We sell radio-controlled aircraft to hobby pilots and small survey clubs. They ask for an FPV flying wing: a tailless electric plane, flown by the live picture from a camera on board.

1. Carry a 300 g camera or sensor with a standard 1/4-20 tripod thread, without trimming the plane again.
2. Fly for 30 minutes on the pack we already stock: three cells, 11.1 V, 4,500 mAh, 140 × 44 × 26 mm, 355 g, XT60 plug.
3. Weigh no more than 1.25 kg ready to fly, with pack and without payload.
4. Span no more than 1.75 m. Taken apart for a car boot, no piece may exceed 850 × 600 × 250 mm.
5. One person throws it by hand at about 10 m/s with the payload on. It lands on grass, without a runway.
6. Stand 3 g in turns and pull-ups with the payload, and keep full control up to 25 m/s.
7. Work with our customers' 2.4 GHz transmitters, which can mix pitch and roll, and their 5.8 GHz video goggles.
8. Work on days of up to 35 °C, including waiting on the ground with the video switched on.
9. Go from boot to ready in 10 minutes with pocket tools. A damaged wing must be replaceable by the owner.
10. We plan 5,000 a year. Works cost should stay under €150 without the pack.

Our own shop cuts sheet and wood, turns, mills, bends wire, prints plastics and lays up composites. Regular suppliers mould plastics, rubber and foams, cast and stamp metal, thermoform, and deliver tubes, fasteners, motors and model electronics.

---

**What the throw and the turn ask of the wing**

Ready to fly I budget 1,110 g, so 1.41 kg with payload, or 13.8 N. The wing has 0.46 m², which gives 30 N/m². A reflexed tailless section may reach a lift coefficient of about 0.8, so it stalls near √(2 × 30 / (1.225 × 0.8)) = 7.8 m/s, under the 10 m/s throw. At 3 g the lift is 41.5 N, or 90 N/m².

The span is 1,550 mm. Going to the permitted 1,750 mm would lower the loading, but it puts 100 mm more wing on each side beyond the spar, where the foam is weakest.

**Where to split it**

A split on the centre line gives two halves of 775 × 683 mm with this sweep. They fit the limit only when turned a few degrees, with under 10 mm to spare, and the split cuts through battery bay and motor mount. I split at 150 mm each side instead. A panel with its tip and peg then fills 675 × 539 mm. The fins stand on the joint lines but are glued to the body, so the panels pack flat.

**Propeller behind**

A nose propeller would turn in the pilot's picture and meet the ground first. A pusher leaves the nose to the camera. Its disc lies about 150 mm behind the finger recesses under the body, and the motor starts after the throw. Until then a throttle lock on the transmitter must hold it off, as a slipped thumb would cut the hand.

I choose 8 × 6 inches. A 10-inch propeller would leave only about 15 mm to the fins, against 40 mm now.

The blades fold, as a stiff one that stops upright would reach 49 mm below the keel and strike the ground. The controller's brake is set on to stop the motor, and the air then lays the blades aft, within 25 mm of the shaft's axis. Braking works to undo the left-hand nut, so thread locker holds it.

**Foam that is skin and structure**

Film over balsa or glass over cut foam is stiffer, but both take hours of handwork on each plane, which the €150 aim rules out at 5,000 a year. I use EPO beads, steam-moulded at 30 g/L. A panel of about 2.3 L weighs some 70 g solid, so hollowing would save little.

Moulding asks that pockets open up or down, most with 2° of draft, and that joint faces lean 0.6°. Two slides form the spar's way through the body. The fin is symmetrical, so one mould serves both sides.

**One straight spar in a swept wing**

Two angled spars could follow the sweep, but need a strong angled fitting in the middle. One straight carbon tube, 8 × 6 × 737 mm, slides through sockets in body and panels. It has to stop early: at 292 mm behind the nose, its line leaves the leading edge 482 mm from the centre. It ends at 368 mm, with about 45 mm of foam still ahead of its socket.

At the panel joint I count on the joiner alone, without the peg. Each panel lifts 15.5 N about 286 mm further out: 4.4 N·m over a section modulus of 34 mm³ is 129 MPa, which a wrapped carbon tube, good for some 400 MPa or more by handbook, carries with ease. Just beyond its end, bare foam carries 1.7 N·m over about 15,000 mm³, or 0.11 MPa. I estimate that it takes a set at 4 to 6 g.

A 6 mm carbon peg, 83 mm behind the spar, sets the incidence. A socket glued to suit its first panel might refuse a spare one, so all pegs and sockets are glued in one master jig, each with 0.5 mm of play fore and aft in its slot. A plywood tab and an M3 screw keep the panel from sliding off.

**Elevons and their servos**

Each elevon is 410 mm long with a 56 mm chord and moves ±20°. At 25 m/s the pressure is 383 Pa; with a moment coefficient of 0.14 at full travel, 383 × 0.023 m² × 0.056 m × 0.14 = 0.07 N·m. A stock 9 g servo is good for 0.05 N·m continuously, so a 1:1 linkage fails. A 13 mm arm on a horn whose effective lever is 23.5 mm multiplies by 1.8, giving 0.09 N·m.

A hinge web of the wing's own foam costs nothing, but once torn it spoils the panel. I use four pinned nylon hinges a side, glued into drilled holes. One shank has π × 2.5 × 24 = 188 mm² of glued foam, some 28 N at 0.15 MPa. The stalled servo pulls at most 15 N in all, with its arm turned to the end of its travel.

The rod is 1.6 mm stainless wire, with a Z-bend at the arm and a threaded nylon clevis at the horn.

**Power and heat**

At full throttle I expect 310 W and 9.5 N of thrust, 0.69 of the loaded weight. That is 28 A, under the motor's 35 A and the controller's 50 A. At 7.6 mN·m/A it makes at most 0.21 N·m: above the 0.19 continuous rating and below the 0.26 peak, so full throttle is for launch and climb. The motor's rear ball bearing, 4 × 9 × 4 mm, takes the thrust, and an aluminium cross mount passes it to a 4 mm plywood bulkhead glued into the tail.

Air enters by a scoop and two cheek inlets, and leaves through the bulkhead and a notch in the canopy. The video transmitter lies in an open pocket on top, away from pack and receiver. Its finned sink runs about 40 K above still air by estimate. A nylon grille stands 3 mm above the fins and about 2 mm beside them, with 7 mm slots that pass air but no fingertip.

**Balance and payload**

I estimate the balance point at 284 mm behind the nose and the neutral point at 303 mm. The payload plate sits on the canopy at 273 mm, so 300 g moves the balance only 300 × 11 / 1,410 = 2.3 mm. The pack can slide 30 mm aft, which moves it by 355 × 30 / 1,110 = 9.6 mm.

The canopy hooks two plywood tongues under a nose plate as it slides 6 mm forward. A thumb screw locks its tail, and magnets hold it while the screw is out.

**Leads**

Servo leads run in grooves under the wing, through the finger recess and a slot under the spar, to the receiver. A plug at the wing joint would part faster but adds a contact in the control line, so I leave it out. The video supply has a 1 A fuse. The main supply has none, since losing it loses control.

**Building and servicing**

Skids, nose plate, lock plates and fins go into the body first, then electronics, tray, centre socket and peg sockets, then bulkhead and motor as one unit. Each panel is finished with tip, elevon and servo before it slides on. The propeller, pack and canopy come last. To change a wing, with the canopy off, the owner draws its servo plug at the receiver, leads it out under the spar and undoes one screw.

**Check against the brief**

The cruising speed and propeller for 30 minutes, and the payload's tripod screw, aren't in the model below yet, and hold up its release.

- Payload: met by estimate if its weight lies over the screw, with 2.3 mm of balance shift. The 6.6 mm hole takes a tripod screw, which isn't supplied yet and has to be added to the model.
- 30 minutes: not met by estimate. The pack holds 50 Wh; at an assumed mean of 95 W that is 31.6 minutes to empty, with almost no reserve. A fifth must stay in the pack, which leaves 25 minutes, so the mean must fall to 40 Wh / 0.5 h = 80 W; the cruising speed and propeller for that have to be worked out.
- Mass: met by estimate, 1.11 kg against 1.25 kg.
- Span: met, 1.55 m.
- Packing: met, within 850 × 600 × 250 mm. Panel 675 × 539 mm, joiner 737 mm, body 591 mm long, about 335 mm wide and 214 mm high with its propeller.
- Throw: to be tested; calculated stall 7.8 m/s.
- Grass landing: to be tested. The keel lies 57 mm below the wings' flat underside and the shaft 4 mm, so folded blades stay 57 − 4 − 25 = 28 mm above the keel. Whether they fold in time at landing speed is open, and the folding propeller's thrust has to be measured.
- 3 g: to be tested. The bare outer foam makes this a cruiser, not an aerobatic wing.
- Control at 25 m/s: to be tested. The servos give 0.09 against 0.07 N·m by calculation, but how far the outer foam twists is open.
- Radio and video: bands met, 2.4 and 5.8 GHz; pairing with the customers' transmitters is to be tested.
- 35 °C: to be tested; the video sink would reach about 75 °C. Bare metal that hot burns fingers, so the raised grille covers it; the heat under it has to be measured.
- 10 minutes, owner's repair: to be tested. Drawing the servo plugs is the slow part, and a spare panel relies on the master jig to slide home.
- 5,000 a year: met in the choice of processes; our own pieces are moulded, laser-cut or bent, a few with drilling, threading or milling after.
- Cost: not costed; the works cost without pack has to be added up against €150 before release. Moulded foam, one fin mould, stock servos and bought tubes serve it.
- The nose hides the lowest part of the pilot's picture, as the camera stays on the body. This is still open: the hidden angle has to be worked out, and the camera raised or the nose lowered if the pilot loses sight of the landing ground.

design.py (build123d, millimetres) builds the pieces and their assembly, and ends with product, the parts list, where each made piece names the folder of its shop programs. Its other words: bodies: what moves as one, the first standing still; joins: how the copies of a body hold; joints: a tree, each at 0 in the pose drawn; loops: pins that close a linkage; cables: drawn only; order: each copy with the way it comes from, and how far; show: about six seconds of the product at work; in_place: wound, tied or threaded where it sits; yearly: how many are made in a year; spec: the ratings, loads, sizes and flows of such a product; turn: leaves its place by turning; drives: what moves each axis; tools: tool points with their payload; balances: it walks, flies, swims or balances. Part 1 of 2:

FILE: design.py
"""Airframe sizes run from the nose tip (x = 0, forward), the centre plane (y = 0, left) and the wings' flat underside (z = 0, up)."""
import functools
import math

from build123d import *


LIFT = 105.7  # wings' underside above the floor, which the propeller just clears
BEADS, BEAD_DENSITY = "EPO", 30  # the foam's grade, and its g/L as moulded: mass and balance depend on it
DRAFT = 2  # of foam pockets
SCARF = 0.6  # lean of the faces where two foam mouldings meet
GLUE = 0.05
ABOVE, BELOW = 70, -75  # pockets run out to these heights

# Wing
HALF_SPAN, LENGTH = 775, 683
JOINT_Y, TIP_Y = 150, 577
ELEVON_IN, ELEVON_OUT = 163.5, 574  # the ends swing sideways on the swept hinge, and keep 1.3 from fin and tip
ROOT_LEAD, ROOT_TRAIL = -144, -474
LEAD_SWEEP, TRAIL_SWEEP = 24, 16.5
LEAD_Z, TRAIL_Z = 5.5, 6.5
ROOT_CROWN, OUTER_CROWN, WING_BELLY = 24, 19, 5.2  # above and below the chord
EDGE = 3.2  # thickness of the trailing edges
STATIONS = (0.025, 0.1, 0.22, 0.38, 0.56, 0.73, 0.87, 0.95, 1)  # parts of the chord at which a section has its heights
FOIL_UP = (0.31, 0.7, 0.98, 1, 0.77, 0.45, 0.19, 0.07, 0)  # reflexed
FOIL_DOWN = (0.65, 1, 1.03, 1, 1, 0.97, 0.8, 0.35, 0)
KEY_X, KEY_W, KEY_L, KEY_Z = -425, 90, 22, 11  # the tip's tongue


def lead_x(y):
    return ROOT_LEAD - (y - JOINT_Y) * math.tan(math.radians(LEAD_SWEEP))


def trail_x(y):
    return ROOT_TRAIL - (y - JOINT_Y) * math.tan(math.radians(TRAIL_SWEEP))


def foil(y, lead, trail, lead_z, trail_z, crown, belly):
    """A row of the wing: its station, both edges, and the heights of its top and its underside."""
    chord = [lead_z + (trail_z - lead_z) * f for f in STATIONS]
    top = [z + crown * up + EDGE / 2 * f for z, up, f in zip(chord, FOIL_UP, STATIONS)]
    under = [z - belly * down - EDGE / 2 * f for z, down, f in zip(chord, FOIL_DOWN, STATIONS)]
    return (y, lead, trail, lead_z, *top, *under)


def wing_row(y):
    crown = ROOT_CROWN + (OUTER_CROWN - ROOT_CROWN) * (y - JOINT_Y) / (TIP_Y - JOINT_Y)
    return foil(y, lead_x(y), trail_x(y), LEAD_Z, TRAIL_Z, crown, WING_BELLY)


def plan(z, front, back, half, shape):
    """A level row of a symmetric piece."""
    widths = [max(half * s, EDGE / 2) for s in shape]
    return (z, front, back, 0, *widths, *(-w for w in widths))


TIP_ROWS = [
    wing_row(TIP_Y - KEY_L - 4), wing_row(TIP_Y), wing_row(604), wing_row(610),
    foil(630, -359.5, -616.5, 5.5, 6.8, 18.3, 15.5),  # the skid rib at the tip's foot: a ramp inboard, a step outboard
    foil(636, -363, -618.5, 5.7, 7, 18.2, 17),
    foil(645, -368.5, -621.5, 6, 7.5, 18, 9.5),
    foil(652, -373.5, -624, 6, 8, 17.6, 9),
    foil(680, -395, -638, 9, 13, 15, 9),
    foil(705, -422, -652, 12.5, 18, 12, 9),
    foil(726, -452, -664, 16.5, 24, 10, 6),
    foil(745, -488, -675, 22.5, 30, 8, 4),
    foil(760, -525, -682, 29, 35, 6, 3),
    foil(766, -549, -LENGTH, 32, 37.5, 4.5, 2.2),
    foil(771, -579, -681, 34.8, 39.3, 3.2, 2),
    foil(HALF_SPAN, -622, -670, 37.5, 40.5, 2, 2)]
BODY_ROWS = [  # y, leading edge, trailing edge, height of the leading edge, nine heights of the top, nine of the belly
    (0, 0, -451, -21, -7, 7, 18, 27, 31, 30, 28, 24, 19, -31, -41, -51, -56, -55, -51, -44, -40, -31),
    (24, -11, -451, -19, -6, 7, 18, 27, 31, 30, 27, 23, 18, -29, -39, -49, -54, -53, -49, -43, -39, -30),
    (50, -39, -456, -13, -1, 11, 21, 28, 30, 27, 23, 17, 11, -22, -28, -33, -38, -37, -32, -24, -15, -6),
    (76, -72, -458, -7, 4, 16, 25, 29, 28, 22, 15, 10, 8, -13, -16, -16, -15, -13, -9, -4, 0, 4),
    (100, -101, -459, -2, 9, 19, 27, 30, 26, 19, 13, 10, 8, -7, -8, -6, -4, -3, -1, 0, 3, 5),
    (127, -127, -464, 3, 12, 22, 29, 30, 25, 18, 12, 9, 8, -1, -2, -1, 0, 0, 0, 1, 3, 5),
    wing_row(JOINT_Y + 1)]

# Fins
FIN_HALF, FIN_STEP_X, FIN_LIP_Z = 11, -412, -0.1
FIN_SHAPE = (0.5, 0.88, 1, 1, 1, 0.92, 0.52, 0.22, 0)
FIN_BLEND = (0.8, 1, 0.6, 0, 0, 0, 0, 0, 0)  # ahead of the elevon the fin flares into the wing's underside
FIN_ROWS = [plan(z, front, back, half, [s + b * flare / half for s, b in zip(FIN_SHAPE, FIN_BLEND)]) for z, front, back, half, flare in [
    (-34, -408, -466, 6, 0), (-31, -390, -479, 8.5, 0), (-26, -376, -489, 10, 0), (-17, -365, -500, FIN_HALF, 0), (-8, -361, -507, FIN_HALF, 1), (0, -354, -512, FIN_HALF, 7),
    (8, -372, -518, FIN_HALF, 0), (16, -394, -523, FIN_HALF, 0),
    (35, -440, -535, 8, 0), (65, -488, -554, 5, 0), (95, -534, -582, 4, 0), (104, -550, -591, 3, 0), (108, -567, -589, 2, 0)]]

# Canopy and bay
CANOPY_AT = Location((-44, 0, 1.5), (0, 3, 0))
CANOPY_SHAPE = (0.38, 0.72, 0.93, 1, 1, 0.95, 0.84, 0.72, 0.56)
CANOPY_L, CANOPY_HALF, CANOPY_H, CANOPY_PLAY = 371, 51, 47, 0.5
CANOPY_ROWS = [plan(*row, CANOPY_SHAPE) for row in [(0, 0, -CANOPY_L, CANOPY_HALF), (14, -7, -367, 49), (28, -27, -342, 44), (40, -57, -305, 35), (CANOPY_H, -92, -276, 24)]]
CANOPY_ROOM = [(-1, -33, -315, 26, 41), (12, -34, -305, 25, 38), (32, -76, -266, 18, 28)]  # z, front, back, half widths in front and in the middle
CANOPY_SLIDE = 6  # the canopy slides forward by this, which puts its two tongues under the nose plate; a thumb screw locks its tail
NOSE_PLATE = [(-4, 11), (-11, 20), (-20, 26)]
TONGUE_Y, TONGUE_FRONT, TONGUE_BACK, TONGUE_UP, TONGUE_DOWN, TONGUE_TOE, TONGUE_PLAY, TONGUE_LEAD = 16, -20.5, -30, 13, 9, 5.5, 0.3, 1.5
LATCH_X, LATCH_Z, LATCH_SEAT_D, LATCH_WAY_D, BRIDGE_L, BRIDGE_W = -330, 27, 22, 6, 16, 76
THUMB_L, THUMB_HEAD, THUMB_HEAD_H, THUMB_COLLAR, THUMB_COLLAR_H = 35, 12, 2.5, 6, 5
CANOPY_MAGNETS = [(-346, 31), (-346, -31)]  # 6 N a pair; they keep the canopy home while the screw is out
NOTCH_L, NOTCH_W, NOTCH_H = 22, 24, 16  # in the rear end: a finger lifts the canopy here, and cooling air leaves
MAGNET_D, MAGNET_H = 6, 2
HOOD_W, HOOD_H = 18, 16  # the flight camera looks out of this tunnel in the canopy's front
SEAT_X, SEAT_L, SEAT_W, SEAT_HOLE = -232, 64, 34, 6.6  # the payload camera's plate, over the balance point; the hole takes a 1/4-20 tripod screw
BAY, BAY_Z = [(-79, 26), (-140, 41), (-325, 41), (-378, 20)], -19
WELL, WELL_Z = [(-85, 8), (-104, 8), (-128, 26), (-288, 26)], -43.5
TROUGH, TROUGH_Z = [(-280, 21), (-480, 21)], -25

# Underside of the body: rows of z, front, back, and the two sides
SCOOP = [(BELOW, -12, -85, -18, 18), (-47, -15, -79, -17, 17), (-38, -18, -72, -14.5, 14.5), (-32, -23, -66, -10, 10), (-29, -36, -60, -4, 4)]
INLET = [(BELOW, -76, -172, 37, 66), (-42, -84, -169, 40, 63), (-31, -99, -168, 42.5, 60), (-25, -124, -167, 45, 57), (-22, -142, -164, 48, 54)]
GRIP = [(BELOW, -254, -330, 51, 111), (-22, -256, -328, 56, 109), (-4, -260, -324, 62, 106), (3, -272, -312, 70, 98), (5, -284, -300, 79, 89)]
DUCT_X, DUCT_L, DUCT_Y, DUCT_Z, DUCT_R = -154, 42, 48, -33.5, 9  # joins both inlets to the bay
LENS_X, LENS_WAY_L, LENS_WAY_W, LENS_WAY_Z = -65, 28, 9, -41  # opens into the back of the scoop, for a ground camera; left empty, it lets air in
RECESS_X, RECESS_L, RECESS_W, RECESS_Z = -179, 24, 19, 1.2  # a shallow step beside each wing joint
SKID_L, SKID_W, SKID_WALL, SKID_RISE, SKID_PEG, SKID_PEG_L = 38, 24, 1.5, 1.2, 2, 5
SKID_PEGS = [(-10, 0), (10, 0)]
SKIDS = [Location((-214, 0, -54), (0, 0.5, 0)), Location((-419, 0, -40.5), (0, 6, 0))]

# Spars and wing locks. The joiner alone places a panel; pegs and their sockets are glued in one master jig, so that a spare panel fits too
SPAR_X, SPAR_Z, SPAR_END = -292, 6.5, 368
SOCKET_D, SOCKET_BORE, JOINER_D, JOINER_BORE, JOINER_L = 10, 8.15, 8, 6, 737
SPAR_WAY_D = 10.2  # round seat of the centre socket, which is pushed in dry until it is flush at both ends
LEAD_HOLE_W, LEAD_HOLE_Z = 7, -13  # slot under that seat: glue is run in through it, and the servo's plug passes into the bay
PEG_X, PEG_Z, PEG_D, PEG_BORE, PEG_IN, PEG_OUT = -375, 9, 6, 4, 50, 65
PEG_SOCKET_D, PEG_SOCKET_BORE, PEG_SOCKET_L, PEG_FLOAT = 8, 6.15, 54, 0.45  # peg and socket lie on their slots' floors and float fore and aft in the glue
PLY = 3
TAB_X, TAB_Z, TAB_W, TAB_IN, TAB_OUT, LOCK_Y = -235, 24, 24, 32, 50, 130
TAB_HOLE, TAB_BEVEL, TAB_RAMP = 5, 1.5, 30  # the screw floats 1 each way; the tab's nose rides up on the lock plate
LOCK_L, LOCK_W, LOCK_R = 44, 32, 4
M3_CLEAR, WASHER_D, WASHER_T = 3.4, 9, 0.8  # ISO 7093
TEE_NUT_FLANGE, TEE_NUT_T, TEE_NUT_BARREL, TEE_NUT_L, TEE_NUT_DRILL, PRONG_L, PRONG_W = 9, 0.8, 4, 2.9, 4.2, 2.4, 1.8

# Elevons
ELEVON_CHORD = 56
HINGE_Z, HINGE_SLOPE, HINGE_GAP, HINGE_BEVEL = 10.5, 8, 3, 13
HINGE_FIRST, HINGE_PITCH, HINGE_COUNT = 45, 125, 4
SHANK_D, SHANK_L, SHANK_HOLE, SHANK_BARBS = 2.5, 24, 2.6, 4  # each shank is glued all round, and bottoms in its hole, which sets the gap
SHANK_POINT = SHANK_HOLE / 2 / math.tan(math.radians(59))  # the drill's cone
KNUCKLE_L, KNUCKLE_T, KNUCKLE_PIN, KNUCKLE_PLAY = 1.6, 0.9, 0.7, 0.05
THROW, RIGHT_UP = 20, 10
ROD_Y, ROD_D, ROD_R, ROD_JOG, ROD_TOE, ROD_THREAD = 291, 1.6, 1.7, 5.6, 6, 12
HORN_X, HORN_Z, HORN_SEAT_H, HORN_PINCH = -478, 2, 8, 0.4  # middle of the horn's foot; its bosses' height; how far the backplate sinks into the foam
HORN_L, HORN_W, HORN_FOOT, HORN_T, HORN_EYE, HORN_HOLE = 17, 12, 1.6, 2.1, 2.8, 2.3
HORN_HOLES = [(10, -16), (8.5, -12.5), (7, -9)]  # the pin runs in the first
HORN_RIB_X, HORN_RIB_W, HORN_RIB_H = 2.8, 8, 11  # braces the blade sideways
HORN_BOSS, HORN_PILOT, HORN_PILOT_L = 4.6, 1.7, 7
HORN_BOSSES = [(3, 0), (-5, 0)]
BACKPLATE_X, BACKPLATE_L, BACKPLATE_W, BACKPLATE_T, BACKPLATE_HOLE = -3, 19, 16, 1.5, 2.4
CLEVIS_L, CLEVIS_W, CLEVIS_H, CLEVIS_GAP, CLEVIS_JAW, CLEVIS_NECK, CLEVIS_GRIP = 20, 6, 4.4, 3.3, 9, 3.4, 7
PIN_D, PIN_L, PIN_HOLE, PIN_HEAD, PIN_HEAD_H, PIN_GRIP = 2, 7.5, 2.1, 3.5, 0.8, 6.2  # it comes out, so that the clevis can be turned to set the elevon
CLIP_D, CLIP_GROOVE, CLIP_T = 4, 1.5, 0.4  # DIN 6799
ROD_CORE, CLEVIS_TAP = 1.25, 9  # M1.6; Z-bend and pin keep rod and clevis from unscrewing

# Servo: the 9 g standard case, with a 21-tooth spline
SERVO_X, SERVO_Y = -353, 281
SERVO_L, SERVO_W, SERVO_UP, SERVO_DOWN, SERVO_AXIS = 22.8, 12.2, 6.8, 15.9, 6.1
SERVO_EARS, SERVO_EAR_T, SERVO_EAR_PITCH = 32.3, 2.5, 27.8
SERVO_COLLAR, SERVO_COLLAR_H, SERVO_GEAR, SPLINE_D, SPLINE_H, SPLINE_TEETH = 11.6, 4, 5.6, 4.8, 3, 21
ARM_R, ARM_T, ARM_Z = 13, 1.5, 12.05
CORE_D, GROOVE_W, GROOVE_Z, GROOVE_X, GROOVE_R = 1.2, 3, 6, -316, 20
LEAD_Y = SERVO_Y - SERVO_DOWN + 4
PLUG_L, PLUG_W, PLUG_T, PIN_PITCH = 14, 7.8, 2.5, 2.54  # three-pin servo plug, 2.54 mm pitch

# Motor: 2814 outrunner with four M3 holes on the 19 x 25 cross
MOTOR_X, THRUST_Z = -424, -4
MOTOR_D, MOTOR_L, MOTOR_BASE, MOTOR_TUBE, MOTOR_TUBE_L, SHAFT_D, SHAFT_OUT = 35, 36, 5, 12, 29, 4, 5
STATOR_D, STATOR_L, STATOR_Z, TEETH, POLES = 28, 14, 11, 12, 14
BELL_Z, BELL_BORE, BELL_CAP = 6, 32.6, 5
BEARING_D, BEARING_W, BEARING_Z = 9, 4, (1, 25)
MOTOR_HOLES = [(r * math.cos(math.radians(a)), r * math.sin(math.radians(a))) for r, a in ((9.5, 45), (12.5, 135), (9.5, 225), (12.5, 315))]
PHASE_LEADS, PHASE_R, PHASE_D = (-3, 0, 3), 12.5, 2.8
CROSS_T, CROSS_R, CROSS_W, CROSS_FILLET, CROSS_BORE, CROSS_SINK = 3, 21, 10, 3, 8, 6.9
CROSS_HOLES = [(CROSS_R * math.cos(math.radians(a)), CROSS_R * math.sin(math.radians(a))) for a in (45, 135, 225, 315)]
BULKHEAD_T, BULKHEAD_BORE, BULKHEAD_VENT = 4, 10, 9
BULKHEAD = [(34, -24), (23, 24), (-23, 24), (-34, -24)]  # in the motor's frame, whose y points down
FLANGE_D, FLANGE_T, FLANGE_R, FLANGE_HOLE, NECK_D, NECK_L, NECK_R = 23, 3, 8.5, 2.9, 11, 19, 0.5
PILOT_D, PILOT_L, PILOT_EDGE, FLANGE_EDGE, STUD_EDGE = 4.05, 6.5, 0.3, 0.3, 0.7
STUD_D, STUD_L, STUD_THREAD = 6, 18, 11
PROP_R, PROP_PITCH, PROP_RAKE, PROP_TURN, HUB_T, HUB_BORE = 101.6, 152.4, 6, 0, 8, 6.1  # 8 x 6 inches; drawn upright, where a blade reaches lowest
FOLD_R, FOLD_PIN, EYE_W, YOKE_W = 15, 3, 8, 13  # each blade swings aft on a pin at this radius
BLADE = [(FOLD_R, 6.5, 3.6), (20, 6.5, 3.6), (31, 19, 2.7), (42, 23, 2.4), (62, 22, 2), (82, 17, 1.5), (95, 11, 1.2), (PROP_R, 4, 1)]  # radius, width, thickness
PROP_WASHER_T = 1.6
SPINNER_D, SPINNER_L, SPINNER_EDGE = 13, 16, 0.3
SPINNER_BAND = SPINNER_L - SPINNER_D / 2
SPINNER_CORE, SPINNER_THREAD, SPINNER_DRILL, TOMMY_D, TOMMY_Z = 5, 10, 12, 2, 11.3

# Equipment
TRAY = [(-100, 28), (-130, 35), (-134, 22), (-174, 22), (-180, 39), (-246, 39)]  # it leaves the radio free; its waist takes the strap and lets the air by
TRAY_WINDOW_X, TRAY_WINDOW = -227, (22, 44)
BATTERY_X, BATTERY_L, BATTERY_W, BATTERY_H = -154, 140, 44, 26  # it can be set 30 further aft
GRIP_TAPE_XS, GRIP_TAPE_L, GRIP_TAPE_W, GRIP_TAPE_T = (-128, -183), 54, 25, 2
PLUG_TAPE_X, PLUG_TAPE_Y = -196, 4  # a third piece, on the pack, holds the XT60 pair off the cells
STRAP_W, STRAP_T = 20, 1
PAD_T = 1
XT60_X, XT60_L, XT60_W, XT60_T, XT60_IN, XT60_PITCH = -186, 16, 15.6, 8.2, 7, 7.2
FUSE_X, FUSE_Y, FUSE_D, FUSE_L = -217, 13, 3, 8
ESC_X, ESC_L, ESC_W, ESC_H, BULLET_D, BULLET_L = -334, 46, 28, 11, 3.5, 10
ESC_PHASES, ESC_LEADS, ESC_WIRE_Z = (-8, 0, 8), (-11, 11), 7
RECEIVER_X, RECEIVER_L, RECEIVER_W, RECEIVER_H = -262, 32, 22, 7  # in the middle of the well, with a finger's room on both sides of its plugs
CHANNELS = (-12, -9, -6, -3)
VIDEO_X, VIDEO_Y, VIDEO_Z, VIDEO_L, VIDEO_W, VIDEO_AIR = -215, 80, 20, 46, 28, 4  # in an open pocket on top, away from pack and receiver
VIDEO_BOARD, VIDEO_SHIELD, VIDEO_SOCKET_H = 1.2, 2.5, 4
SINK_L, SINK_BASE, SINK_FINS, SINK_FIN_T, SINK_FIN_H = 32, 1.2, 6, 0.8, 9  # 2 W warm it by about 40 K in still air
GRILLE_L, GRILLE_W, GRILLE_H, GRILLE_R, GRILLE_WALL, GRILLE_ROOF = 52, 35, 20, 5.5, 1.6, 2  # stands in the pocket, round the transmitter and over its hot fins
GRILLE_SLOT, GRILLE_PITCH = 7, 10  # too narrow for a fingertip; the leads and the aerial pass through the end ones
VIDEO_LEAD_X, VIDEO_WAY_W, VIDEO_WAY_Z = VIDEO_X + VIDEO_L / 2 - 3, 8, 2  # its leads pass under the canopy's rim
CAMERA, CAMERA_L, LENS_D, LENS_L = 14, 9, 7.6, 10
CAMERA_X = NOSE_PLATE[-1][0] + CAMERA_L  # on the nose plate, in the canopy's frame; it stays on the body when the canopy comes off

UP = (Align.CENTER, Align.CENTER, Align.MIN)
UPRIGHT = Plane(origin=(0, 0, 0), x_dir=(1, 0, 0), z_dir=(0, -1, 0))  # stands rows on top of each other
HINGE = Plane(origin=(ROOT_TRAIL + ELEVON_CHORD, JOINT_Y, HINGE_Z)).rotated((0, 0, TRAIL_SWEEP))  # y runs out along the left hinge
HINGES_AT = [Location(HINGE) * Location((0, HINGE_FIRST + k * HINGE_PITCH, 0), (0, -HINGE_SLOPE, 0)) for k in range(HINGE_COUNT)]  # x runs along the wing's shank
MOTOR_AT = Location(Plane(origin=(MOTOR_X, 0, THRUST_Z), x_dir=(0, 1, 0), z_dir=(-1, 0, 0)))
BULKHEAD_AT = MOTOR_AT * Pos(0, 0, -CROSS_T - BULKHEAD_T)


# Lofted skins

def outline(row):
    """One section: a top and an underside that leave the leading edge upright, and a blunt trailing edge."""
    y, lead, trail, lead_z, *heights = row
    sides = []
    for side in (heights[:len(STATIONS)], heights[len(STATIONS):]):
        points = [Vector(lead, y, lead_z), *(Vector(lead + (trail - lead) * f, y, z) for f, z in zip(STATIONS, side))]
        ways = [Vector(0, 0, side[0] - lead_z), (points[-1] - points[-2]) * 0.8]
        sides.append(Edge.make_spline(points, ways, parameters=list(range(len(points))), scale=False))
    return Wire([sides[0], Edge.make_line(sides[0] @ 1, sides[1] @ 1), sides[1]])


def even(rows, count):
    """Rows at even steps, on curves that pass through the given ones and never overshoot them."""
    steps = [math.hypot(b[0] - a[0], max(abs(b[1] - a[1]), abs(b[2] - a[2])) / 2) for a, b in zip(rows, rows[1:])]
    rates = [[(v - u) / h for u, v in zip(a, b)] for a, b, h in zip(rows, rows[1:], steps)]
    slopes = [rates[0], *([2 * p * q / (p + q) if p * q > 0 else 0 for p, q in zip(a, b)] for a, b in zip(rates, rates[1:])), rates[-1]]
    out = []
    for i in range(count):
        s, k = i * sum(steps) / (count - 1), 0
        while k < len(steps) - 1 and s > steps[k]:
            s, k = s - steps[k], k + 1
        t, h = s / steps[k], steps[k]
        out.append([(1 + 2 * t) * (1 - t) ** 2 * a + t * (1 - t) ** 2 * h * p + t * t * (3 - 2 * t) * b + t * t * (t - 1) * h * q
                    for a, b, p, q in zip(rows[k], rows[k + 1], slopes[k], slopes[k + 1])])
    return out


def skin(rows, at=Plane.XY, ruled=False):
    return Solid.make_loft([at * outline(row) for row in rows], ruled)


def blade_row(r, width, thick):
    """A blade section at constant pitch, cambered toward the nose (-z); the twist fades out into the hub."""
    slope = min(PROP_PITCH / (2 * math.pi * r), r / 26)
    rake = PROP_RAKE * (r / PROP_R) ** 2
    chord = [-rake - width * slope * (0.45 - f) for f in STATIONS]
    deep = thick * math.hypot(1, slope) - 0.8
    face = [z + 0.4 + 0.25 * deep * s for z, s in zip(chord, FOIL_DOWN)]
    back = [z - 0.4 - 0.75 * deep * s for z, s in zip(chord, (0.35, 0.7, 0.95, 1, 0.88, 0.63, 0.33, 0.13, 0))]
    return (r, 0.45 * width, -0.55 * width, -rake - 0.45 * width * slope, *face, *back)


BODY_LOFT = even([(-row[0], *row[1:]) for row in BODY_ROWS[:0:-1]] + BODY_ROWS, 29)
WING_LOFT = even([wing_row(JOINT_Y - 2), wing_row(TIP_Y + 2)], 9)
ELEVON_LOFT = even([wing_row(ELEVON_IN - 2), wing_row(ELEVON_OUT + 2)], 4)
TIP_LOFT, FIN_LOFT, CANOPY_LOFT = even(TIP_ROWS, 60), even(FIN_ROWS, 42), even(CANOPY_ROWS, 10)
BLADE_LOFT = even([blade_row(*row) for row in BLADE], 18)


# Pockets, which the moulds share with the pieces

def both_sides(half):
    return half + [(x, -y) for x, y in reversed(half)]


def mirrored(shapes):
    return [*shapes, *(shape.mirror(Plane.XZ) for shape in shapes)]


def pocket(corners, floor, to, radius=3, draft=DRAFT):
    """A pocket with round corners that widens from its floor."""
    with BuildPart() as room:
        with BuildSketch(Plane.XY.offset(floor)) as shape:
            Polygon(*corners, align=None)
            if radius:
                fillet(shape.vertices(), radius)
        extrude(amount=abs(to - floor), dir=(0, 0, math.copysign(1, to - floor)), taper=-draft)
    return room.part


def corners(x0, x1, y0, y1):
    return [(x0, y0), (x1, y0), (x1, y1), (x0, y1)]


def round_pocket(d, floor, to):
    wide = d / 2 + abs(to - floor) * math.tan(math.radians(DRAFT))
    return Solid.make_cone(d / 2, wide, abs(to - floor), Plane((0, 0, floor), z_dir=(0, 0, to - floor)))


def trough(x, length, width, floor, radius, turn=0):
    """A slot from above with round ends and a rounded floor; it opens as an oval where it meets a dimple."""
    with BuildPart() as room:
        with BuildSketch(Plane.XY.offset(floor)):
            with Locations((x, 0)):
                SlotOverall(length, width, rotation=turn)
        extrude(amount=ABOVE - floor, taper=-SCARF)
        fillet(room.edges().group_by(Axis.Z)[0], radius)
    return room.part


def dimple(rows):
    with BuildPart() as room:
        for z, front, back, y0, y1 in even(rows, 14):
            with BuildSketch(Plane.XY.offset(z)):
                with Locations(((front + back) / 2, (y0 + y1) / 2)):
                    SlotOverall(front - back, y1 - y0)
        loft()
    return room.part


def tube_slot(x, z, d, y0, y1, to):
    """A slot along y with a round floor, for a tube that is laid in and glued."""
    r, way = d / 2 + GLUE, math.copysign(1, to - z)
    lean = abs(to - z) * math.tan(math.radians(DRAFT))
    with BuildPart() as slot:
        with BuildSketch(Plane.XZ.offset(-y0)):
            with BuildLine():
                ThreePointArc((x - r, z), (x, z - way * r), (x + r, z))
                Polyline((x + r, z), (x + r + lean, to), (x - r - lean, to), (x - r, z))
            make_face()
        extrude(amount=y1 - y0, dir=(0, 1, 0))
    return slot.part


def groove(points):
    """The servo lead's groove in the underside."""
    with BuildPart() as way:
        with BuildSketch(Plane.XY.offset(GROOVE_Z)):
            with BuildLine():
                FilletPolyline(*points, radius=GROOVE_R)
                offset(amount=GROOVE_W / 2)
            make_face()
        extrude(amount=GROOVE_Z + 20, dir=(0, 0, -1), taper=-DRAFT)
    return way.part


def beyond(y, way, opens):
    """All that lies past a joint face at y; the face leans so that the mould leaves upward (1) or downward (-1)."""
    lean = -way * opens * math.tan(math.radians(SCARF))
    low, high = (-20, ABOVE) if opens > 0 else (BELOW, 45)
    with BuildPart() as room:
        with BuildSketch(Plane.YZ.offset(-100)):
            Polygon((y + lean * low, low), (y + way * 90, low), (y + way * 90, high), (y + lean * high, high), align=None)
        extrude(amount=560, dir=(-1, 0, 0))
    return room.part


def hinge_bevel(way):
    """All that lies past one flank of the hinge's V-groove: behind the wing's (-1), or ahead of the elevon's (1)."""
    slope = math.tan(math.radians(HINGE_BEVEL))
    with BuildPart() as room:
        with BuildSketch(Plane(HINGE.origin, x_dir=HINGE.x_dir, z_dir=-HINGE.y_dir).offset(130)):
            Polygon((-way * (HINGE_GAP / 2 - 25 * slope), 25), (way * 330, 25), (way * 330, BELOW), (-way * (HINGE_GAP / 2 - BELOW * slope), BELOW), align=None)
        extrude(amount=700, dir=HINGE.y_dir)
    return room.part


def hinge_holes(way):
    """The drilled holes for the hinges' shanks, in the wing (1) or the elevon (-1)."""
    r = SHANK_HOLE / 2
    with BuildPart() as hole:
        with BuildSketch():
            Polygon((0, 0), (0, r), (way * (SHANK_L - SHANK_POINT), r), (way * SHANK_L, 0), align=None)
        revolve(axis=Axis.X)
    return [at * hole.part for at in HINGES_AT]


def fin_notch():
    return pocket(corners(FIN_STEP_X - 90, FIN_STEP_X, JOINT_Y - FIN_HALF, JOINT_Y + FIN_HALF), -2, ABOVE, 0, SCARF)


def tongue(play):
    return pocket(corners(KEY_X - KEY_W / 2 - play, KEY_X + KEY_W / 2 + play, TIP_Y - KEY_L - play, TIP_Y + 20), KEY_Z - play, ABOVE, 5)


@functools.cache
def body_pockets():
    """What the upper and the lower half of the mould take out of the body's skin, and what its two slides do."""
    with BuildPart() as seat:
        for z, spread in ((0, CANOPY_PLAY), (ABOVE, CANOPY_PLAY + 6)):
            with BuildSketch(Plane.XY.offset(z)):
                add(Face(UPRIGHT * outline(plan(0, spread, -CANOPY_L - CANOPY_SLIDE - spread, CANOPY_HALF + spread, CANOPY_SHAPE))))
        loft()
    with BuildPart() as slot:
        with BuildSketch(Plane(BULKHEAD_AT).offset(-GLUE)):
            Polygon(*[(x + math.copysign(0.2, x), y + GLUE) for x, y in BULKHEAD[1:3]], (-46, -ABOVE), (46, -ABOVE), align=None)
        extrude(amount=BULKHEAD_T + 2 * GLUE, dir=(-1, 0, 0))
    upper = [*mirrored([beyond(JOINT_Y, 1, 1)]), CANOPY_AT * seat.part, pocket(both_sides(BAY), BAY_Z, ABOVE, 6), pocket(both_sides(WELL), WELL_Z, 0, 1), pocket(both_sides(TROUGH), TROUGH_Z, ABOVE), slot.part,
             trough(DUCT_X, 2 * DUCT_Y, DUCT_L, DUCT_Z, DUCT_R, 90), trough(LENS_X - LENS_WAY_L / 2, LENS_WAY_L, LENS_WAY_W, LENS_WAY_Z, LENS_D / 2),
             *(CANOPY_AT * Pos(x, y) * round_pocket(MAGNET_D + 2 * GLUE, -MAGNET_H, 3) for x, y in CANOPY_MAGNETS),
             CANOPY_AT * pocket(both_sides([(x + math.copysign(0.2, x - NOSE_PLATE[1][0]), y + 0.4) for x, y in NOSE_PLATE]), -PLY, 3, 1),
             CANOPY_AT * pocket(corners(LATCH_X - BRIDGE_L / 2 - 0.2, LATCH_X + BRIDGE_L / 2 + 0.2, -BRIDGE_W / 2 - 0.2, BRIDGE_W / 2 + 0.2), -PLY, 3),
             pocket(corners(VIDEO_X - VIDEO_L / 2 - VIDEO_AIR, VIDEO_X + VIDEO_L / 2 + VIDEO_AIR, VIDEO_Y - VIDEO_W / 2 - VIDEO_AIR, VIDEO_Y + VIDEO_W / 2 + VIDEO_AIR), VIDEO_Z, ABOVE, 6),
             pocket(corners(VIDEO_LEAD_X - VIDEO_WAY_W / 2, VIDEO_LEAD_X + VIDEO_WAY_W / 2, BAY[1][1] - 5, VIDEO_Y - VIDEO_W / 2), VIDEO_WAY_Z, ABOVE, 1),
             *mirrored([fin_notch(), tube_slot(PEG_X, PEG_Z + PEG_FLOAT, PEG_SOCKET_D + 2 * PEG_FLOAT, JOINT_Y - PEG_SOCKET_L - 1, JOINT_Y + 5, ABOVE),
                        CANOPY_AT * pocket(corners(TONGUE_BACK - CANOPY_SLIDE - 6, TONGUE_FRONT + TONGUE_TOE + 1, TONGUE_Y - PLY / 2 - 1, TONGUE_Y + PLY / 2 + 1), -TONGUE_DOWN - 1, 3, 1),
                        pocket(corners(TAB_X - LOCK_L / 2 - 0.2, TAB_X + LOCK_L / 2 + 0.2, LOCK_Y - LOCK_W / 2 - 0.2, JOINT_Y + 9), TAB_Z - PLY, ABOVE, LOCK_R + 0.2),
                        Pos(TAB_X, LOCK_Y) * round_pocket(TEE_NUT_FLANGE + 2, TAB_Z - PLY - 4, TAB_Z)])]
    with BuildPart() as skid_seat:
        with BuildSketch():
            Ellipse(SKID_L / 2 + 0.2, SKID_W / 2 + 0.2)
        with BuildSketch(Plane.XY.offset(-20)):
            Ellipse(SKID_L / 2 + 3, SKID_W / 2 + 3)
        loft()
    lower = [dimple(SCOOP), *(at * skid_seat.part for at in SKIDS),
             *(Pos((at * Pos(x, y)).position) * round_pocket(SKID_PEG + 1, SKID_PEG_L + 0.5, -3) for at in SKIDS for x, y in SKID_PEGS),
             *mirrored([dimple(INLET), dimple(GRIP), groove([(GROOVE_X, JOINT_Y + 5), (GROOVE_X, 96), (GROOVE_X + 12, 80)]),
                        pocket(corners(RECESS_X - RECESS_L / 2, RECESS_X + RECESS_L / 2, JOINT_Y - RECESS_W, JOINT_Y + 5), RECESS_Z, -10, 2)])]
    with BuildPart() as spar_pin:
        with BuildSketch(Plane.XZ.offset(-BAY[1][1] + 4)):
            with Locations((SPAR_X, SPAR_Z)):
                Circle(SPAR_WAY_D / 2)
            with Locations((SPAR_X, (SPAR_Z + LEAD_HOLE_Z) / 2)):
                SlotOverall(SPAR_Z - LEAD_HOLE_Z, LEAD_HOLE_W, rotation=90)
        extrude(amount=2 * JOINT_Y, dir=(0, 1, 0))
    return upper, lower, mirrored([spar_pin.part])


@functools.cache
def wing_pockets():
    """What the upper and the lower half of the mould take out of the left wing's skin."""
    front, roof = SERVO_X + SERVO_AXIS, SERVO_W + GLUE
    ears = (SERVO_EARS - SERVO_L) / 2
    upper = [beyond(TIP_Y, 1, 1), tongue(GLUE), fin_notch(),
             tube_slot(PEG_X, PEG_Z + PEG_FLOAT, PEG_D + 2 * PEG_FLOAT, JOINT_Y - 5, JOINT_Y + PEG_OUT + 1, ABOVE),
             pocket(corners(TAB_X - TAB_W / 2 - 0.2, TAB_X + TAB_W / 2 + 0.2, JOINT_Y - 9, JOINT_Y + TAB_OUT + 0.2), TAB_Z, ABOVE)]
    lower = [beyond(JOINT_Y, -1, -1), hinge_bevel(-1), tube_slot(SPAR_X, SPAR_Z, SOCKET_D, JOINT_Y - 5, SPAR_END + 1, BELOW),
             pocket(corners(front - SERVO_L - 0.2, front + 0.2, SERVO_Y - SERVO_DOWN - 0.2, SERVO_Y + SERVO_UP + 3), roof, BELOW, 0.6),
             pocket(corners(front - SERVO_L - ears - 0.3, front + ears + 0.3, SERVO_Y - 0.3, SERVO_Y + SERVO_EAR_T + 0.3), roof + 0.3, BELOW, 0.5),
             pocket(corners(SERVO_X - 16, SERVO_X + 14, SERVO_Y + SERVO_UP + 0.3, SERVO_Y + 18), roof + 0.6, BELOW),
             groove([(front - 3, LEAD_Y), (GROOVE_X, LEAD_Y - 4), (GROOVE_X, JOINT_Y - 5)])]
    return upper, lower


@functools.cache
def elevon_pockets():
    x, y = HORN_X, ROD_Y
    upper = [pocket(corners(x + BACKPLATE_X - BACKPLATE_L / 2 - 0.3, x + BACKPLATE_X + BACKPLATE_L / 2 + 0.3, y - BACKPLATE_W / 2 - 0.3, y + BACKPLATE_W / 2 + 0.3),
                    HORN_Z + HORN_SEAT_H + HORN_PINCH, ABOVE, 2)]
    lower = [beyond(ELEVON_IN, -1, -1), beyond(ELEVON_OUT, 1, -1), hinge_bevel(1),
             pocket(corners(x - HORN_L / 2 - 0.3, x + HORN_L / 2 + 0.3, y - HORN_W / 2 - 0.3, y + HORN_W / 2 + 0.3), HORN_Z, BELOW, 0.2),
             *(Pos(x + dx, y) * round_pocket(HORN_BOSS + 0.2, HORN_Z + HORN_SEAT_H + 1, 0) for dx, _ in HORN_BOSSES)]
    return upper, lower


@functools.cache
def tip_pockets():
    return [], [beyond(TIP_Y, -1, -1) - tongue(0)]


@functools.cache
def fin_step():
    """The step by which a fin sits on the body's trailing edge."""
    with BuildPart() as step:
        with BuildSketch(Plane.XZ):
            Polygon(*corners(FIN_STEP_X + 0.1, FIN_STEP_X + 80, FIN_LIP_Z, 50), align=None)
        extrude(amount=2 * FIN_HALF, both=True, taper=-0.6)
    return step.part


@functools.cache
def canopy_pockets():
    with BuildPart() as room:
        for z, front, back, narrow, wide in CANOPY_ROOM:
            with BuildSketch(Plane.XY.offset(z)) as shape:
                Polygon(*both_sides([(front, narrow), (front - 60, wide), (back + 60, wide), (back, narrow - 4)]), align=None)
                fillet(shape.vertices(), 4)
        loft(ruled=True)
    upper = [pocket(corners(SEAT_X - SEAT_L / 2 - 0.2, SEAT_X + SEAT_L / 2 + 0.2, -SEAT_W / 2 - 0.2, SEAT_W / 2 + 0.2), CANOPY_H - PLY, ABOVE, 6),
             Pos(LATCH_X, 0) * round_pocket(LATCH_SEAT_D + 0.4, LATCH_Z, ABOVE)]
    lower = [room.part, pocket(corners(-CANOPY_L - 6, NOTCH_L - CANOPY_L, -NOTCH_W / 2, NOTCH_W / 2), NOTCH_H, -1, 4),
             pocket(corners(CANOPY_ROOM[1][1] - 16, 6, -HOOD_W / 2, HOOD_W / 2), HOOD_H, -1),
             *mirrored([pocket(corners(TONGUE_BACK - 0.1, TONGUE_FRONT + 0.1, TONGUE_Y - PLY / 2 - GLUE, TONGUE_Y + PLY / 2 + GLUE), TONGUE_UP, -1, 0, SCARF)]),
             Pos(LATCH_X, 0) * round_pocket(LATCH_WAY_D, LATCH_Z + 0.5, -1),
             Pos(SEAT_X, 0) * round_pocket(16, CANOPY_H - PLY + 0.5, 20), *(Pos(x, y) * round_pocket(MAGNET_D + 2 * GLUE, MAGNET_H, -1) for x, y in CANOPY_MAGNETS)]
    return upper, lower


def foam(shape, pockets):
    """A foam moulding: its skin, less each pocket in turn."""
    with BuildPart() as piece:
        add(shape)
        for group in pockets:
            for cutter in group:
                add(cutter, mode=Mode.SUBTRACT)
    return piece.part


# Foam mouldings

@functools.cache
def make_centre_body():
    return foam(skin(BODY_LOFT), body_pockets())


@functools.cache
def make_canopy():
    return foam(skin(CANOPY_LOFT, UPRIGHT), canopy_pockets())


@functools.cache
def make_left_wing():
    return foam(skin(WING_LOFT, ruled=True), [*wing_pockets(), hinge_holes(1)])


@functools.cache
def make_left_tip():
    return foam(skin(TIP_LOFT), tip_pockets())


@functools.cache
def make_left_elevon():
    return foam(skin(ELEVON_LOFT), [*elevon_pockets(), hinge_holes(-1)])


def make_right_wing():
    return mirror(make_left_wing(), Plane.XZ)


def make_right_tip():
    return mirror(make_left_tip(), Plane.XZ)


def make_right_elevon():
    return mirror(make_left_elevon(), Plane.XZ)


def make_fin():
    return foam(skin(FIN_LOFT, UPRIGHT), [[fin_step()]])


# Plywood

def tee_nut_seat():
    """A hole with four slits, so that the prongs don't split the thin plywood."""
    with BuildSketch() as seat:
        Circle(TEE_NUT_DRILL / 2)
        with PolarLocations(0, 2, angular_range=180):
            Rectangle(TEE_NUT_FLANGE - 0.2, TEE_NUT_T + 0.2)
    return seat.sketch


def make_bulkhead():
    seat = tee_nut_seat()
    with BuildPart() as bulkhead:
        with BuildSketch() as shape:
            Polygon(*BULKHEAD, align=None)
            fillet(shape.vertices(), 2)
            Circle(BULKHEAD_BORE / 2, mode=Mode.SUBTRACT)
            with Locations(*CROSS_HOLES):
                add(seat, mode=Mode.SUBTRACT)
            with Locations((PHASE_R + 3, 0), (-PHASE_R - 3, 0), (0, PHASE_R + 2)):  # cooling air
                Circle(BULKHEAD_VENT / 2, mode=Mode.SUBTRACT)
            with Locations((0, -PHASE_R - 0.5)):  # phase leads
                SlotOverall(15, 7, mode=Mode.SUBTRACT)
        extrude(amount=BULKHEAD_T)
    return bulkhead.part


def make_battery_tray():
    with BuildPart() as tray:
        with BuildSketch() as shape:
            Polygon(*both_sides(TRAY), align=None)
            fillet(shape.vertices(), 4)
            with Locations((TRAY_WINDOW_X, 0)):
                RectangleRounded(*TRAY_WINDOW, 6, mode=Mode.SUBTRACT)
        extrude(amount=PLY)
    return tray.part


def make_camera_plate():
    with BuildPart() as plate:
        with BuildSketch():
            RectangleRounded(SEAT_L, SEAT_W, 6)
            Circle(SEAT_HOLE / 2, mode=Mode.SUBTRACT)
        extrude(amount=PLY)
    return plate.part


def make_wing_tab(bevelled=True):
    with BuildPart() as tab:
        with BuildSketch():
            with Locations((0, (TAB_OUT - TAB_IN) / 2)):
                RectangleRounded(TAB_W, TAB_IN + TAB_OUT, 4)
            with Locations((0, LOCK_Y - JOINT_Y)):
                Circle(TAB_HOLE / 2, mode=Mode.SUBTRACT)
        extrude(amount=PLY)
        if bevelled:
            with BuildSketch(Plane.YZ):
                Polygon((-TAB_IN, 0), (TAB_BEVEL / math.tan(math.radians(TAB_RAMP)) - TAB_IN, 0), (-TAB_IN, TAB_BEVEL), align=None)
            extrude(amount=TAB_W, both=True, mode=Mode.SUBTRACT)
    return tab.part


def make_lock_plate():
    seat = tee_nut_seat()
    with BuildPart() as plate:
        with BuildSketch():
            RectangleRounded(LOCK_L, LOCK_W, LOCK_R)
            add(seat, mode=Mode.SUBTRACT)
        extrude(amount=PLY)
    return plate.part


def make_nose_plate():
    with BuildPart() as plate:
        with BuildSketch() as shape:
            Polygon(*both_sides(NOSE_PLATE), align=None)
            fillet(shape.vertices(), 1.5)
        extrude(amount=PLY)
    return plate.part


def make_canopy_tongue():
    """It stands upright in the canopy; y is the canopy's z. The toe's top is sloped, to find its way under the nose plate."""
    toe, top = TONGUE_FRONT + TONGUE_TOE, -PLY - TONGUE_PLAY
    with BuildPart() as hook:
        with BuildSketch():
            Polygon((TONGUE_BACK, TONGUE_UP), (TONGUE_BACK, -TONGUE_DOWN), (toe, -TONGUE_DOWN), (toe, top - TONGUE_LEAD), (toe - 1.5 * TONGUE_LEAD, top),
                    (TONGUE_FRONT, top), (TONGUE_FRONT, TONGUE_UP), align=None)
        extrude(amount=PLY)
    return hook.part


def make_canopy_bridge():
    seat = tee_nut_seat()
    with BuildPart() as bridge:
        with BuildSketch():
            RectangleRounded(BRIDGE_L, BRIDGE_W, 3)
            add(seat, mode=Mode.SUBTRACT)
        extrude(amount=PLY)
    return bridge.part


def make_screw_seat():
    """It spreads the thumb screw's load over the foam."""
    with BuildPart() as seat:
        with BuildSketch():
            Circle(LATCH_SEAT_D / 2)
            Circle(M3_CLEAR / 2 + 0.3, mode=Mode.SUBTRACT)
        extrude(amount=PLY)
    return seat.part


# Nylon mouldings

def make_keel_skid():
    with BuildPart() as skid:
        for z, inset in ((0, 0), (-SKID_WALL, 0.3), (-SKID_WALL - SKID_RISE, 4)):
            with BuildSketch(Plane.XY.offset(z)):
                Ellipse(SKID_L / 2 - inset, SKID_W / 2 - inset)
        loft(ruled=True)
        with Locations(*SKID_PEGS):
            Cone(SKID_PEG / 2, SKID_PEG / 2 - 0.3, SKID_PEG_L, align=UP)
    return skid.part


def make_horn(holes=True):
    eye = HORN_HOLES[0]
    with BuildPart() as horn:
        with BuildSketch(Plane.XZ):
            with Locations((0, -HORN_FOOT / 2)):
                Rectangle(HORN_L, HORN_FOOT)
        extrude(amount=HORN_W / 2, both=True, taper=0.6)
        with BuildSketch(Plane.XZ) as blade:
            with BuildLine():
                Polyline((HORN_L / 2 - 1.5, -1), (-HORN_L / 2 + 3, -1))
                CenterArc(eye, HORN_EYE, 0, 360)
            make_hull()
        extrude(amount=HORN_T / 2, both=True)
        with BuildSketch(Plane.YZ.offset(HORN_RIB_X)):
            Polygon((-HORN_RIB_W / 2, -1), (-HORN_T / 2 + 0.1, -HORN_RIB_H), (HORN_T / 2 - 0.1, -HORN_RIB_H), (HORN_RIB_W / 2, -1), align=None)
        extrude(amount=HORN_FOOT)
        fillet(horn.faces().filter_by(lambda f: abs(f.center().Z + HORN_FOOT) < 0.1).edges().filter_by(
            lambda e: max(abs(v.Y) for v in e.vertices()) < HORN_W / 2 - 1 and abs(e.center().Y) > HORN_T / 2 - 0.1), 0.5)
        with Locations(*[(x, y, -0.5) for x, y in HORN_BOSSES]):
            Cylinder(HORN_BOSS / 2, HORN_SEAT_H + 0.5, align=UP)
        with BuildSketch(Plane.XZ):
            with Locations(*HORN_HOLES):
                Circle(HORN_HOLE / 2)
        extrude(amount=HORN_T, both=True, mode=Mode.SUBTRACT)
        if holes:
            with Locations(*[(x, y, HORN_SEAT_H - HORN_PILOT_L) for x, y in HORN_BOSSES]):
                Cylinder(HORN_PILOT / 2, HORN_PILOT_L, align=UP, mode=Mode.SUBTRACT)
    return horn.part


def make_backplate():
    with BuildPart() as plate:
        with BuildSketch():
            with Locations((BACKPLATE_X, 0)):
                RectangleRounded(BACKPLATE_L, BACKPLATE_W, 2)
        extrude(amount=BACKPLATE_T, taper=2)
        with Locations(*HORN_BOSSES):
            Cylinder(BACKPLATE_HOLE / 2, BACKPLATE_T, align=UP, mode=Mode.SUBTRACT)
    return plate.part


def make_clevis(holes=True):
    """The pin's axis is y; the rod comes in along x."""
    with BuildPart() as clevis:
        with BuildSketch(Plane.XZ):
            with Locations((CLEVIS_JAW / 2, 0)):
                SlotOverall(CLEVIS_JAW + CLEVIS_H, CLEVIS_H)
        extrude(amount=CLEVIS_W / 2, both=True)
        with BuildSketch(Plane.YZ.offset(CLEVIS_JAW - 1)):
            Circle(CLEVIS_NECK / 2)
        extrude(amount=CLEVIS_L - CLEVIS_JAW + 1)
        with BuildSketch():
            with Locations((CLEVIS_JAW / 2 - 3, 0)):
                RectangleRounded(CLEVIS_JAW + 5, CLEVIS_GAP, 1)
        extrude(amount=CLEVIS_H, both=True, mode=Mode.SUBTRACT)
        if holes:
            with Locations(Plane.XZ):
                Hole(PIN_HOLE / 2, CLEVIS_W)
            with Locations(Plane.YZ.offset(CLEVIS_L)):
                Hole(ROD_D / 2, CLEVIS_TAP)
                Hole(ROD_CORE / 2, CLEVIS_L - CLEVIS_JAW + 2)
    return clevis.part


def make_video_grille():
    """A box that is open below; all its slots open up or down, for the mould."""
    room = GRILLE_H - GRILLE_ROOF
    with BuildPart() as grille:
        with BuildSketch():
            RectangleRounded(GRILLE_L, GRILLE_W, GRILLE_R)
        extrude(amount=GRILLE_H, taper=0.6)
        with BuildSketch():
            RectangleRounded(GRILLE_L - 2 * GRILLE_WALL, GRILLE_W - 2 * GRILLE_WALL, GRILLE_R - GRILLE_WALL)
        extrude(amount=room, taper=0.6, mode=Mode.SUBTRACT)
        with GridLocations(GRILLE_PITCH, 0, 5, 1):
            Box(GRILLE_SLOT, GRILLE_W + 2, room - 1, align=UP, mode=Mode.SUBTRACT)
        with GridLocations(0, GRILLE_PITCH, 1, 3):
            Box(GRILLE_L + 2, GRILLE_SLOT, room - 1, align=UP, mode=Mode.SUBTRACT)
        with BuildSketch():
            with GridLocations(GRILLE_PITCH, 0, 5, 1):
                SlotOverall(GRILLE_W - 9, GRILLE_SLOT, rotation=90)
        extrude(amount=GRILLE_H + 1, mode=Mode.SUBTRACT)
    return grille.part


# Bought: propeller, and the fittings that come with the motor

def make_prop_yoke():
    """It lies along y, with a fork for a blade at each end."""
    with BuildPart() as yoke:
        with BuildSketch(Plane.YZ):
            SlotCenterToCenter(2 * FOLD_R, HUB_T)
        extrude(amount=YOKE_W / 2, both=True)
        Cylinder(HUB_BORE / 2, 2 * HUB_T, mode=Mode.SUBTRACT)
        with GridLocations(0, 2 * FOLD_R + HUB_T, 1, 2):
            Box(EYE_W + 0.2, 2 * HUB_T + 1, 2 * HUB_T, mode=Mode.SUBTRACT)
        with GridLocations(0, 2 * FOLD_R, 1, 2):
            Cylinder(FOLD_PIN / 2, 2 * YOKE_W, rotation=(0, 90, 0), mode=Mode.SUBTRACT)
    return yoke.part


@functools.cache
def make_prop_blade():
    """It lies along y, as it flies, and its eye turns on a pin along x."""
    with BuildPart() as blade:
        add(skin(BLADE_LOFT))
        with Locations((0, FOLD_R, 0)):
            Cylinder(HUB_T / 2, EYE_W, rotation=(0, 90, 0))
            Cylinder(FOLD_PIN / 2 + 0.05, 2 * EYE_W, rotation=(0, 90, 0), mode=Mode.SUBTRACT)
    return blade.part


def make_fold_pin():
    with BuildPart() as pin:
        Cylinder(FOLD_PIN / 2, YOKE_W, rotation=(0, 90, 0))
        chamfer(pin.edges().filter_by(GeomType.CIRCLE), 0.3)
    return pin.part


def make_cross_mount():
    with BuildPart() as mount:
        with BuildSketch() as shape:
            for angle in (45, 135):
                SlotCenterToCenter(2 * CROSS_R, CROSS_W, rotation=angle)
            fillet(shape.vertices().filter_by(lambda v: math.hypot(v.X, v.Y) < CROSS_W), CROSS_FILLET)
            Circle(CROSS_BORE / 2, mode=Mode.SUBTRACT)
            with Locations(*CROSS_HOLES):
                Circle(M3_CLEAR / 2, mode=Mode.SUBTRACT)
        extrude(amount=CROSS_T)
        with Locations(*[Location((x, y, 0), (180, 0, 0)) for x, y in MOTOR_HOLES]):
            CounterSinkHole(M3_CLEAR / 2, CROSS_SINK / 2, counter_sink_angle=90)
    return mount.part


def make_prop_adapter():
    with BuildPart() as adapter:
        Cylinder(FLANGE_D / 2, FLANGE_T, align=UP)
        Cylinder(NECK_D / 2, NECK_L, align=UP)
        Cylinder(STUD_D / 2, NECK_L + STUD_L, align=UP)  # M6 left-hand, so that the drag tightens the nut; for propellers with a 6 mm bore
        rims = adapter.edges().filter_by(GeomType.CIRCLE)
        chamfer([e for e in rims if e.radius > FLANGE_D / 2 - 0.1], FLANGE_EDGE)
        chamfer(adapter.edges().group_by(Axis.Z)[-1], STUD_EDGE)
        fillet([e for e in adapter.edges().filter_by(GeomType.CIRCLE) if abs(e.radius - NECK_D / 2) + abs(e.arc_center.Z - FLANGE_T) < 0.01], NECK_R)
        with BuildSketch(Plane.XZ):  # pilot for the motor's shaft
            Polygon((0, 0), (PILOT_D / 2 + PILOT_EDGE, 0), (PILOT_D / 2, PILOT_EDGE), (PILOT_D / 2, PILOT_L), (0, PILOT_L + PILOT_D / 2 / math.tan(math.radians(59))), align=None)
        revolve(axis=Axis.Z, mode=Mode.SUBTRACT)
        with Locations((0, 0, FLANGE_T)), PolarLocations(FLANGE_R, 4):
            Hole(FLANGE_HOLE / 2, FLANGE_T)
    return adapter.part


def make_spinner_nut():
    r = SPINNER_D / 2
    with BuildPart() as nut:
        with BuildSketch(Plane.XZ):
            with BuildLine():
                Polyline((0, SPINNER_L), (0, SPINNER_DRILL + 0.3 * SPINNER_CORE), (SPINNER_CORE / 2, SPINNER_DRILL), (SPINNER_CORE / 2, SPINNER_THREAD), (STUD_D / 2, SPINNER_THREAD),
                         (STUD_D / 2, SPINNER_EDGE), (STUD_D / 2 + SPINNER_EDGE, 0), (r - SPINNER_EDGE, 0), (r, SPINNER_EDGE), (r, SPINNER_BAND))
                RadiusArc((r, SPINNER_BAND), (0, SPINNER_L), -r)
            make_face()
        revolve(axis=Axis.Z)
        with Locations(Location((0, 0, TOMMY_Z), (90, 0, 0))):  # for a tommy bar
            Cylinder(TOMMY_D / 2, 2 * SPINNER_D, mode=Mode.SUBTRACT)
    return nut.part


# Linkage

def arm_hole(angle):
    """Where the left rod's line passes the servo arm, which is turned aft by the angle."""
    a = math.radians(angle)
    return Vector(SERVO_X - ARM_R * math.sin(a), ROD_Y, SERVO_W / 2 - ARM_R * math.cos(a))


def raised(angle, side=1):
    """Turns an elevon up about its hinge."""
    origin, way = Vector(HINGE.origin.X, side * HINGE.origin.Y, HINGE.origin.Z), Vector(side * HINGE.y_dir.X, HINGE.y_dir.Y, 0)
    return Pos(origin) * Location((0, 0, 0), way, angle) * Pos(-origin)


def horn_hole(angle):
    return (raised(angle) * Pos(HORN_X + HORN_HOLES[0][0], ROD_Y, HORN_Z + HORN_HOLES[0][1])).position


LINK_L = (arm_hole(0) - horn_hole(0)).length
ROD_L = round(LINK_L - CLEVIS_L + CLEVIS_GRIP)


def servo_angle(elevon):
    """The servo's angle that holds the elevon at this one."""
    angle = 0
    for _ in range(40):
        angle += math.degrees(((arm_hole(angle) - horn_hole(elevon)).length - LINK_L) / ARM_R)
    return angle


def make_pushrod():
    with BuildPart() as rod:
        with BuildLine():
            FilletPolyline((-ROD_L, 0), (0, 0), (0, ROD_JOG), (ROD_TOE, ROD_JOG), radius=ROD_R)  # Z-bend
        with BuildSketch(Plane.YZ.offset(-ROD_L)):
            Circle(ROD_D / 2)
        sweep()
    return rod.part


# Bought: tubes and fasteners

def tube(d, bore, length):
    with BuildPart() as stock:
        with BuildSketch(Plane.XZ):
            Circle(d / 2)
            Circle(bore / 2, mode=Mode.SUBTRACT)
        extrude(amount=length / 2, both=True)
        chamfer([e for e in stock.edges().filter_by(GeomType.CIRCLE)], 0.3)
    return stock.part


def make_centre_socket():
    return tube(SOCKET_D, SOCKET_BORE, 2 * JOINT_Y - 1)

def make_wing_socket():
    return tube(SOCKET_D, SOCKET_BORE, SPAR_END - JOINT_Y)


def make_joiner():
    return tube(JOINER_D, JOINER_BORE, JOINER_L)


def make_peg():
    return tube(PEG_D, PEG_BORE, PEG_IN + PEG_OUT)


def make_peg_socket():
    return tube(PEG_SOCKET_D, PEG_SOCKET_BORE, PEG_SOCKET_L)


def ring(d, bore, height):
    with BuildPart() as part:
        with BuildSketch():
            Circle(d / 2)
            if bore:
                Circle(bore / 2, mode=Mode.SUBTRACT)
        extrude(amount=height)
    return part.part


def pan_screw(d, length, head, high, point=0.25):
    with BuildPart() as screw:
        Cylinder(head / 2, high, align=UP)
        fillet(screw.edges().group_by(Axis.Z)[-1], high / 2)
        with Locations((0, 0, -length)):
            Cylinder(d / 2, length, align=UP)
        chamfer(screw.edges().group_by(Axis.Z)[0], point)
        with Locations((0, 0, high)), PolarLocations(0, 2, angular_range=180):  # cross recess
            Box(0.55 * head, 0.12 * head, high, mode=Mode.SUBTRACT)
    return screw.part


def make_m3x8_screw():
    return pan_screw(3, 8, 5.6, 2.4)


def make_thumb_screw():
    with BuildPart() as screw:
        with Locations((0, 0, THUMB_COLLAR_H)):
            Cylinder(THUMB_HEAD / 2, THUMB_HEAD_H, align=UP)
            with PolarLocations(THUMB_HEAD / 2 + 0.2, 18):  # knurl
                Cylinder(0.6, THUMB_HEAD_H, align=UP, mode=Mode.SUBTRACT)
        Cylinder(THUMB_COLLAR / 2, THUMB_COLLAR_H, align=UP)
        with Locations((0, 0, -THUMB_L)):
            Cylinder(1.5, THUMB_L, align=UP)
        chamfer(screw.edges().group_by(Axis.Z)[0], 0.4)
    return screw.part


def make_horn_screw():
    return pan_screw(2.2, 6.5, 4.2, 1.8, 0.8)


def make_adapter_screw():
    with BuildPart() as screw:
        Cylinder(2.25, 2.5, align=UP)
        with Locations((0, 0, -8)):
            Cylinder(1.25, 8, align=UP)
        with BuildSketch(Plane.XY.offset(2.5)):
            RegularPolygon(1, 6, major_radius=False)
        extrude(amount=-1.3, mode=Mode.SUBTRACT)
    return screw.part


def make_motor_screw():
    with BuildPart() as screw:
        with BuildSketch(Plane.XZ):
            Polygon((0, 0), (3.36, 0), (1.5, -1.86), (1.5, -7.7), (1.2, -8), (0, -8), align=None)
        revolve(axis=Axis.Z)
        with BuildSketch():
            RegularPolygon(1, 6, major_radius=False)
        extrude(amount=-1.3, mode=Mode.SUBTRACT)
    return screw.part


def make_tee_nut():
    r = TEE_NUT_FLANGE / 2
    with BuildPart() as prong:
        with BuildSketch(Plane.XZ):
            Polygon((r - PRONG_W, 0), (r - 0.2, 0), (r - 0.5, -PRONG_L), align=None)
        extrude(amount=TEE_NUT_T / 2, both=True)
    with BuildPart() as nut:
        Cylinder(r, TEE_NUT_T, align=UP)
        with PolarLocations(0, 4):
            add(prong.part)
        with Locations((0, 0, -TEE_NUT_L)):
            Cylinder(TEE_NUT_BARREL / 2, TEE_NUT_L, align=UP)
        Hole(1.5)
    return nut.part


def make_washer():
    return ring(WASHER_D, 3.2, WASHER_T)


def make_prop_washer():
    return ring(12, 6.4, PROP_WASHER_T)


def make_magnet():
    return ring(MAGNET_D, 0, MAGNET_H)


def make_clevis_pin():
    with BuildPart() as pin:
        Cylinder(PIN_HEAD / 2, PIN_HEAD_H, align=UP)
        with Locations((0, 0, -PIN_L)):
            Cylinder(PIN_D / 2, PIN_L, align=UP)
        chamfer(pin.edges().group_by(Axis.Z)[0], 0.3)
        with Locations((0, 0, -PIN_GRIP - CLIP_T - 0.05)):
            add(ring(PIN_D + 1, CLIP_GROOVE, CLIP_T + 0.05), mode=Mode.SUBTRACT)
    return pin.part


def make_clevis_clip():
    with BuildPart() as clip:
        with BuildSketch():
            Circle(CLIP_D / 2)
            Circle(CLIP_GROOVE / 2, mode=Mode.SUBTRACT)
            with Locations((CLIP_D / 2, 0)):
                Rectangle(CLIP_D, 0.85 * CLIP_GROOVE, mode=Mode.SUBTRACT)
        extrude(amount=CLIP_T)
    return clip.part


# Bought: pinned hinge, whose pin lies along y

def hinge_shank(way):
    """A barbed rod from a round knuckle to a point."""
    r, step = SHANK_D / 2, SHANK_L / (SHANK_BARBS + 2)
    barbs = [p for k in range(1, SHANK_BARBS + 1) for p in ((way * (k + 0.5) * step, r), (way * (k + 1) * step, r - 0.3), (way * (k + 1) * step, r))]
    with BuildPart() as shank:
        with BuildSketch():
            with BuildLine():
                RadiusArc((-way * r, 0), (0, r), way * r)
                Polyline((0, r), *barbs, (way * (SHANK_L - 2), r), (way * SHANK_L, 0), (-way * r, 0))
            make_face()
        revolve(axis=Axis.X)
    return shank.part


def make_hinge_fork():
    with BuildPart() as fork:
        add(hinge_shank(1))
        Box(2 * KNUCKLE_L, KNUCKLE_T + 2 * KNUCKLE_PLAY, 2 * SHANK_D, mode=Mode.SUBTRACT)
        Cylinder(KNUCKLE_PIN / 2, 2 * KNUCKLE_T, rotation=(90, 0, 0))
    return fork.part


def make_hinge_eye():
    with BuildPart() as eye:
        add(hinge_shank(-1))
        with GridLocations(0, KNUCKLE_T + SHANK_D, 1, 2):
            Box(2 * KNUCKLE_L, SHANK_D, 2 * SHANK_D, mode=Mode.SUBTRACT)
        Cylinder(KNUCKLE_PIN / 2 + KNUCKLE_PLAY / 2, SHANK_D, rotation=(90, 0, 0), mode=Mode.SUBTRACT)
    return eye.part
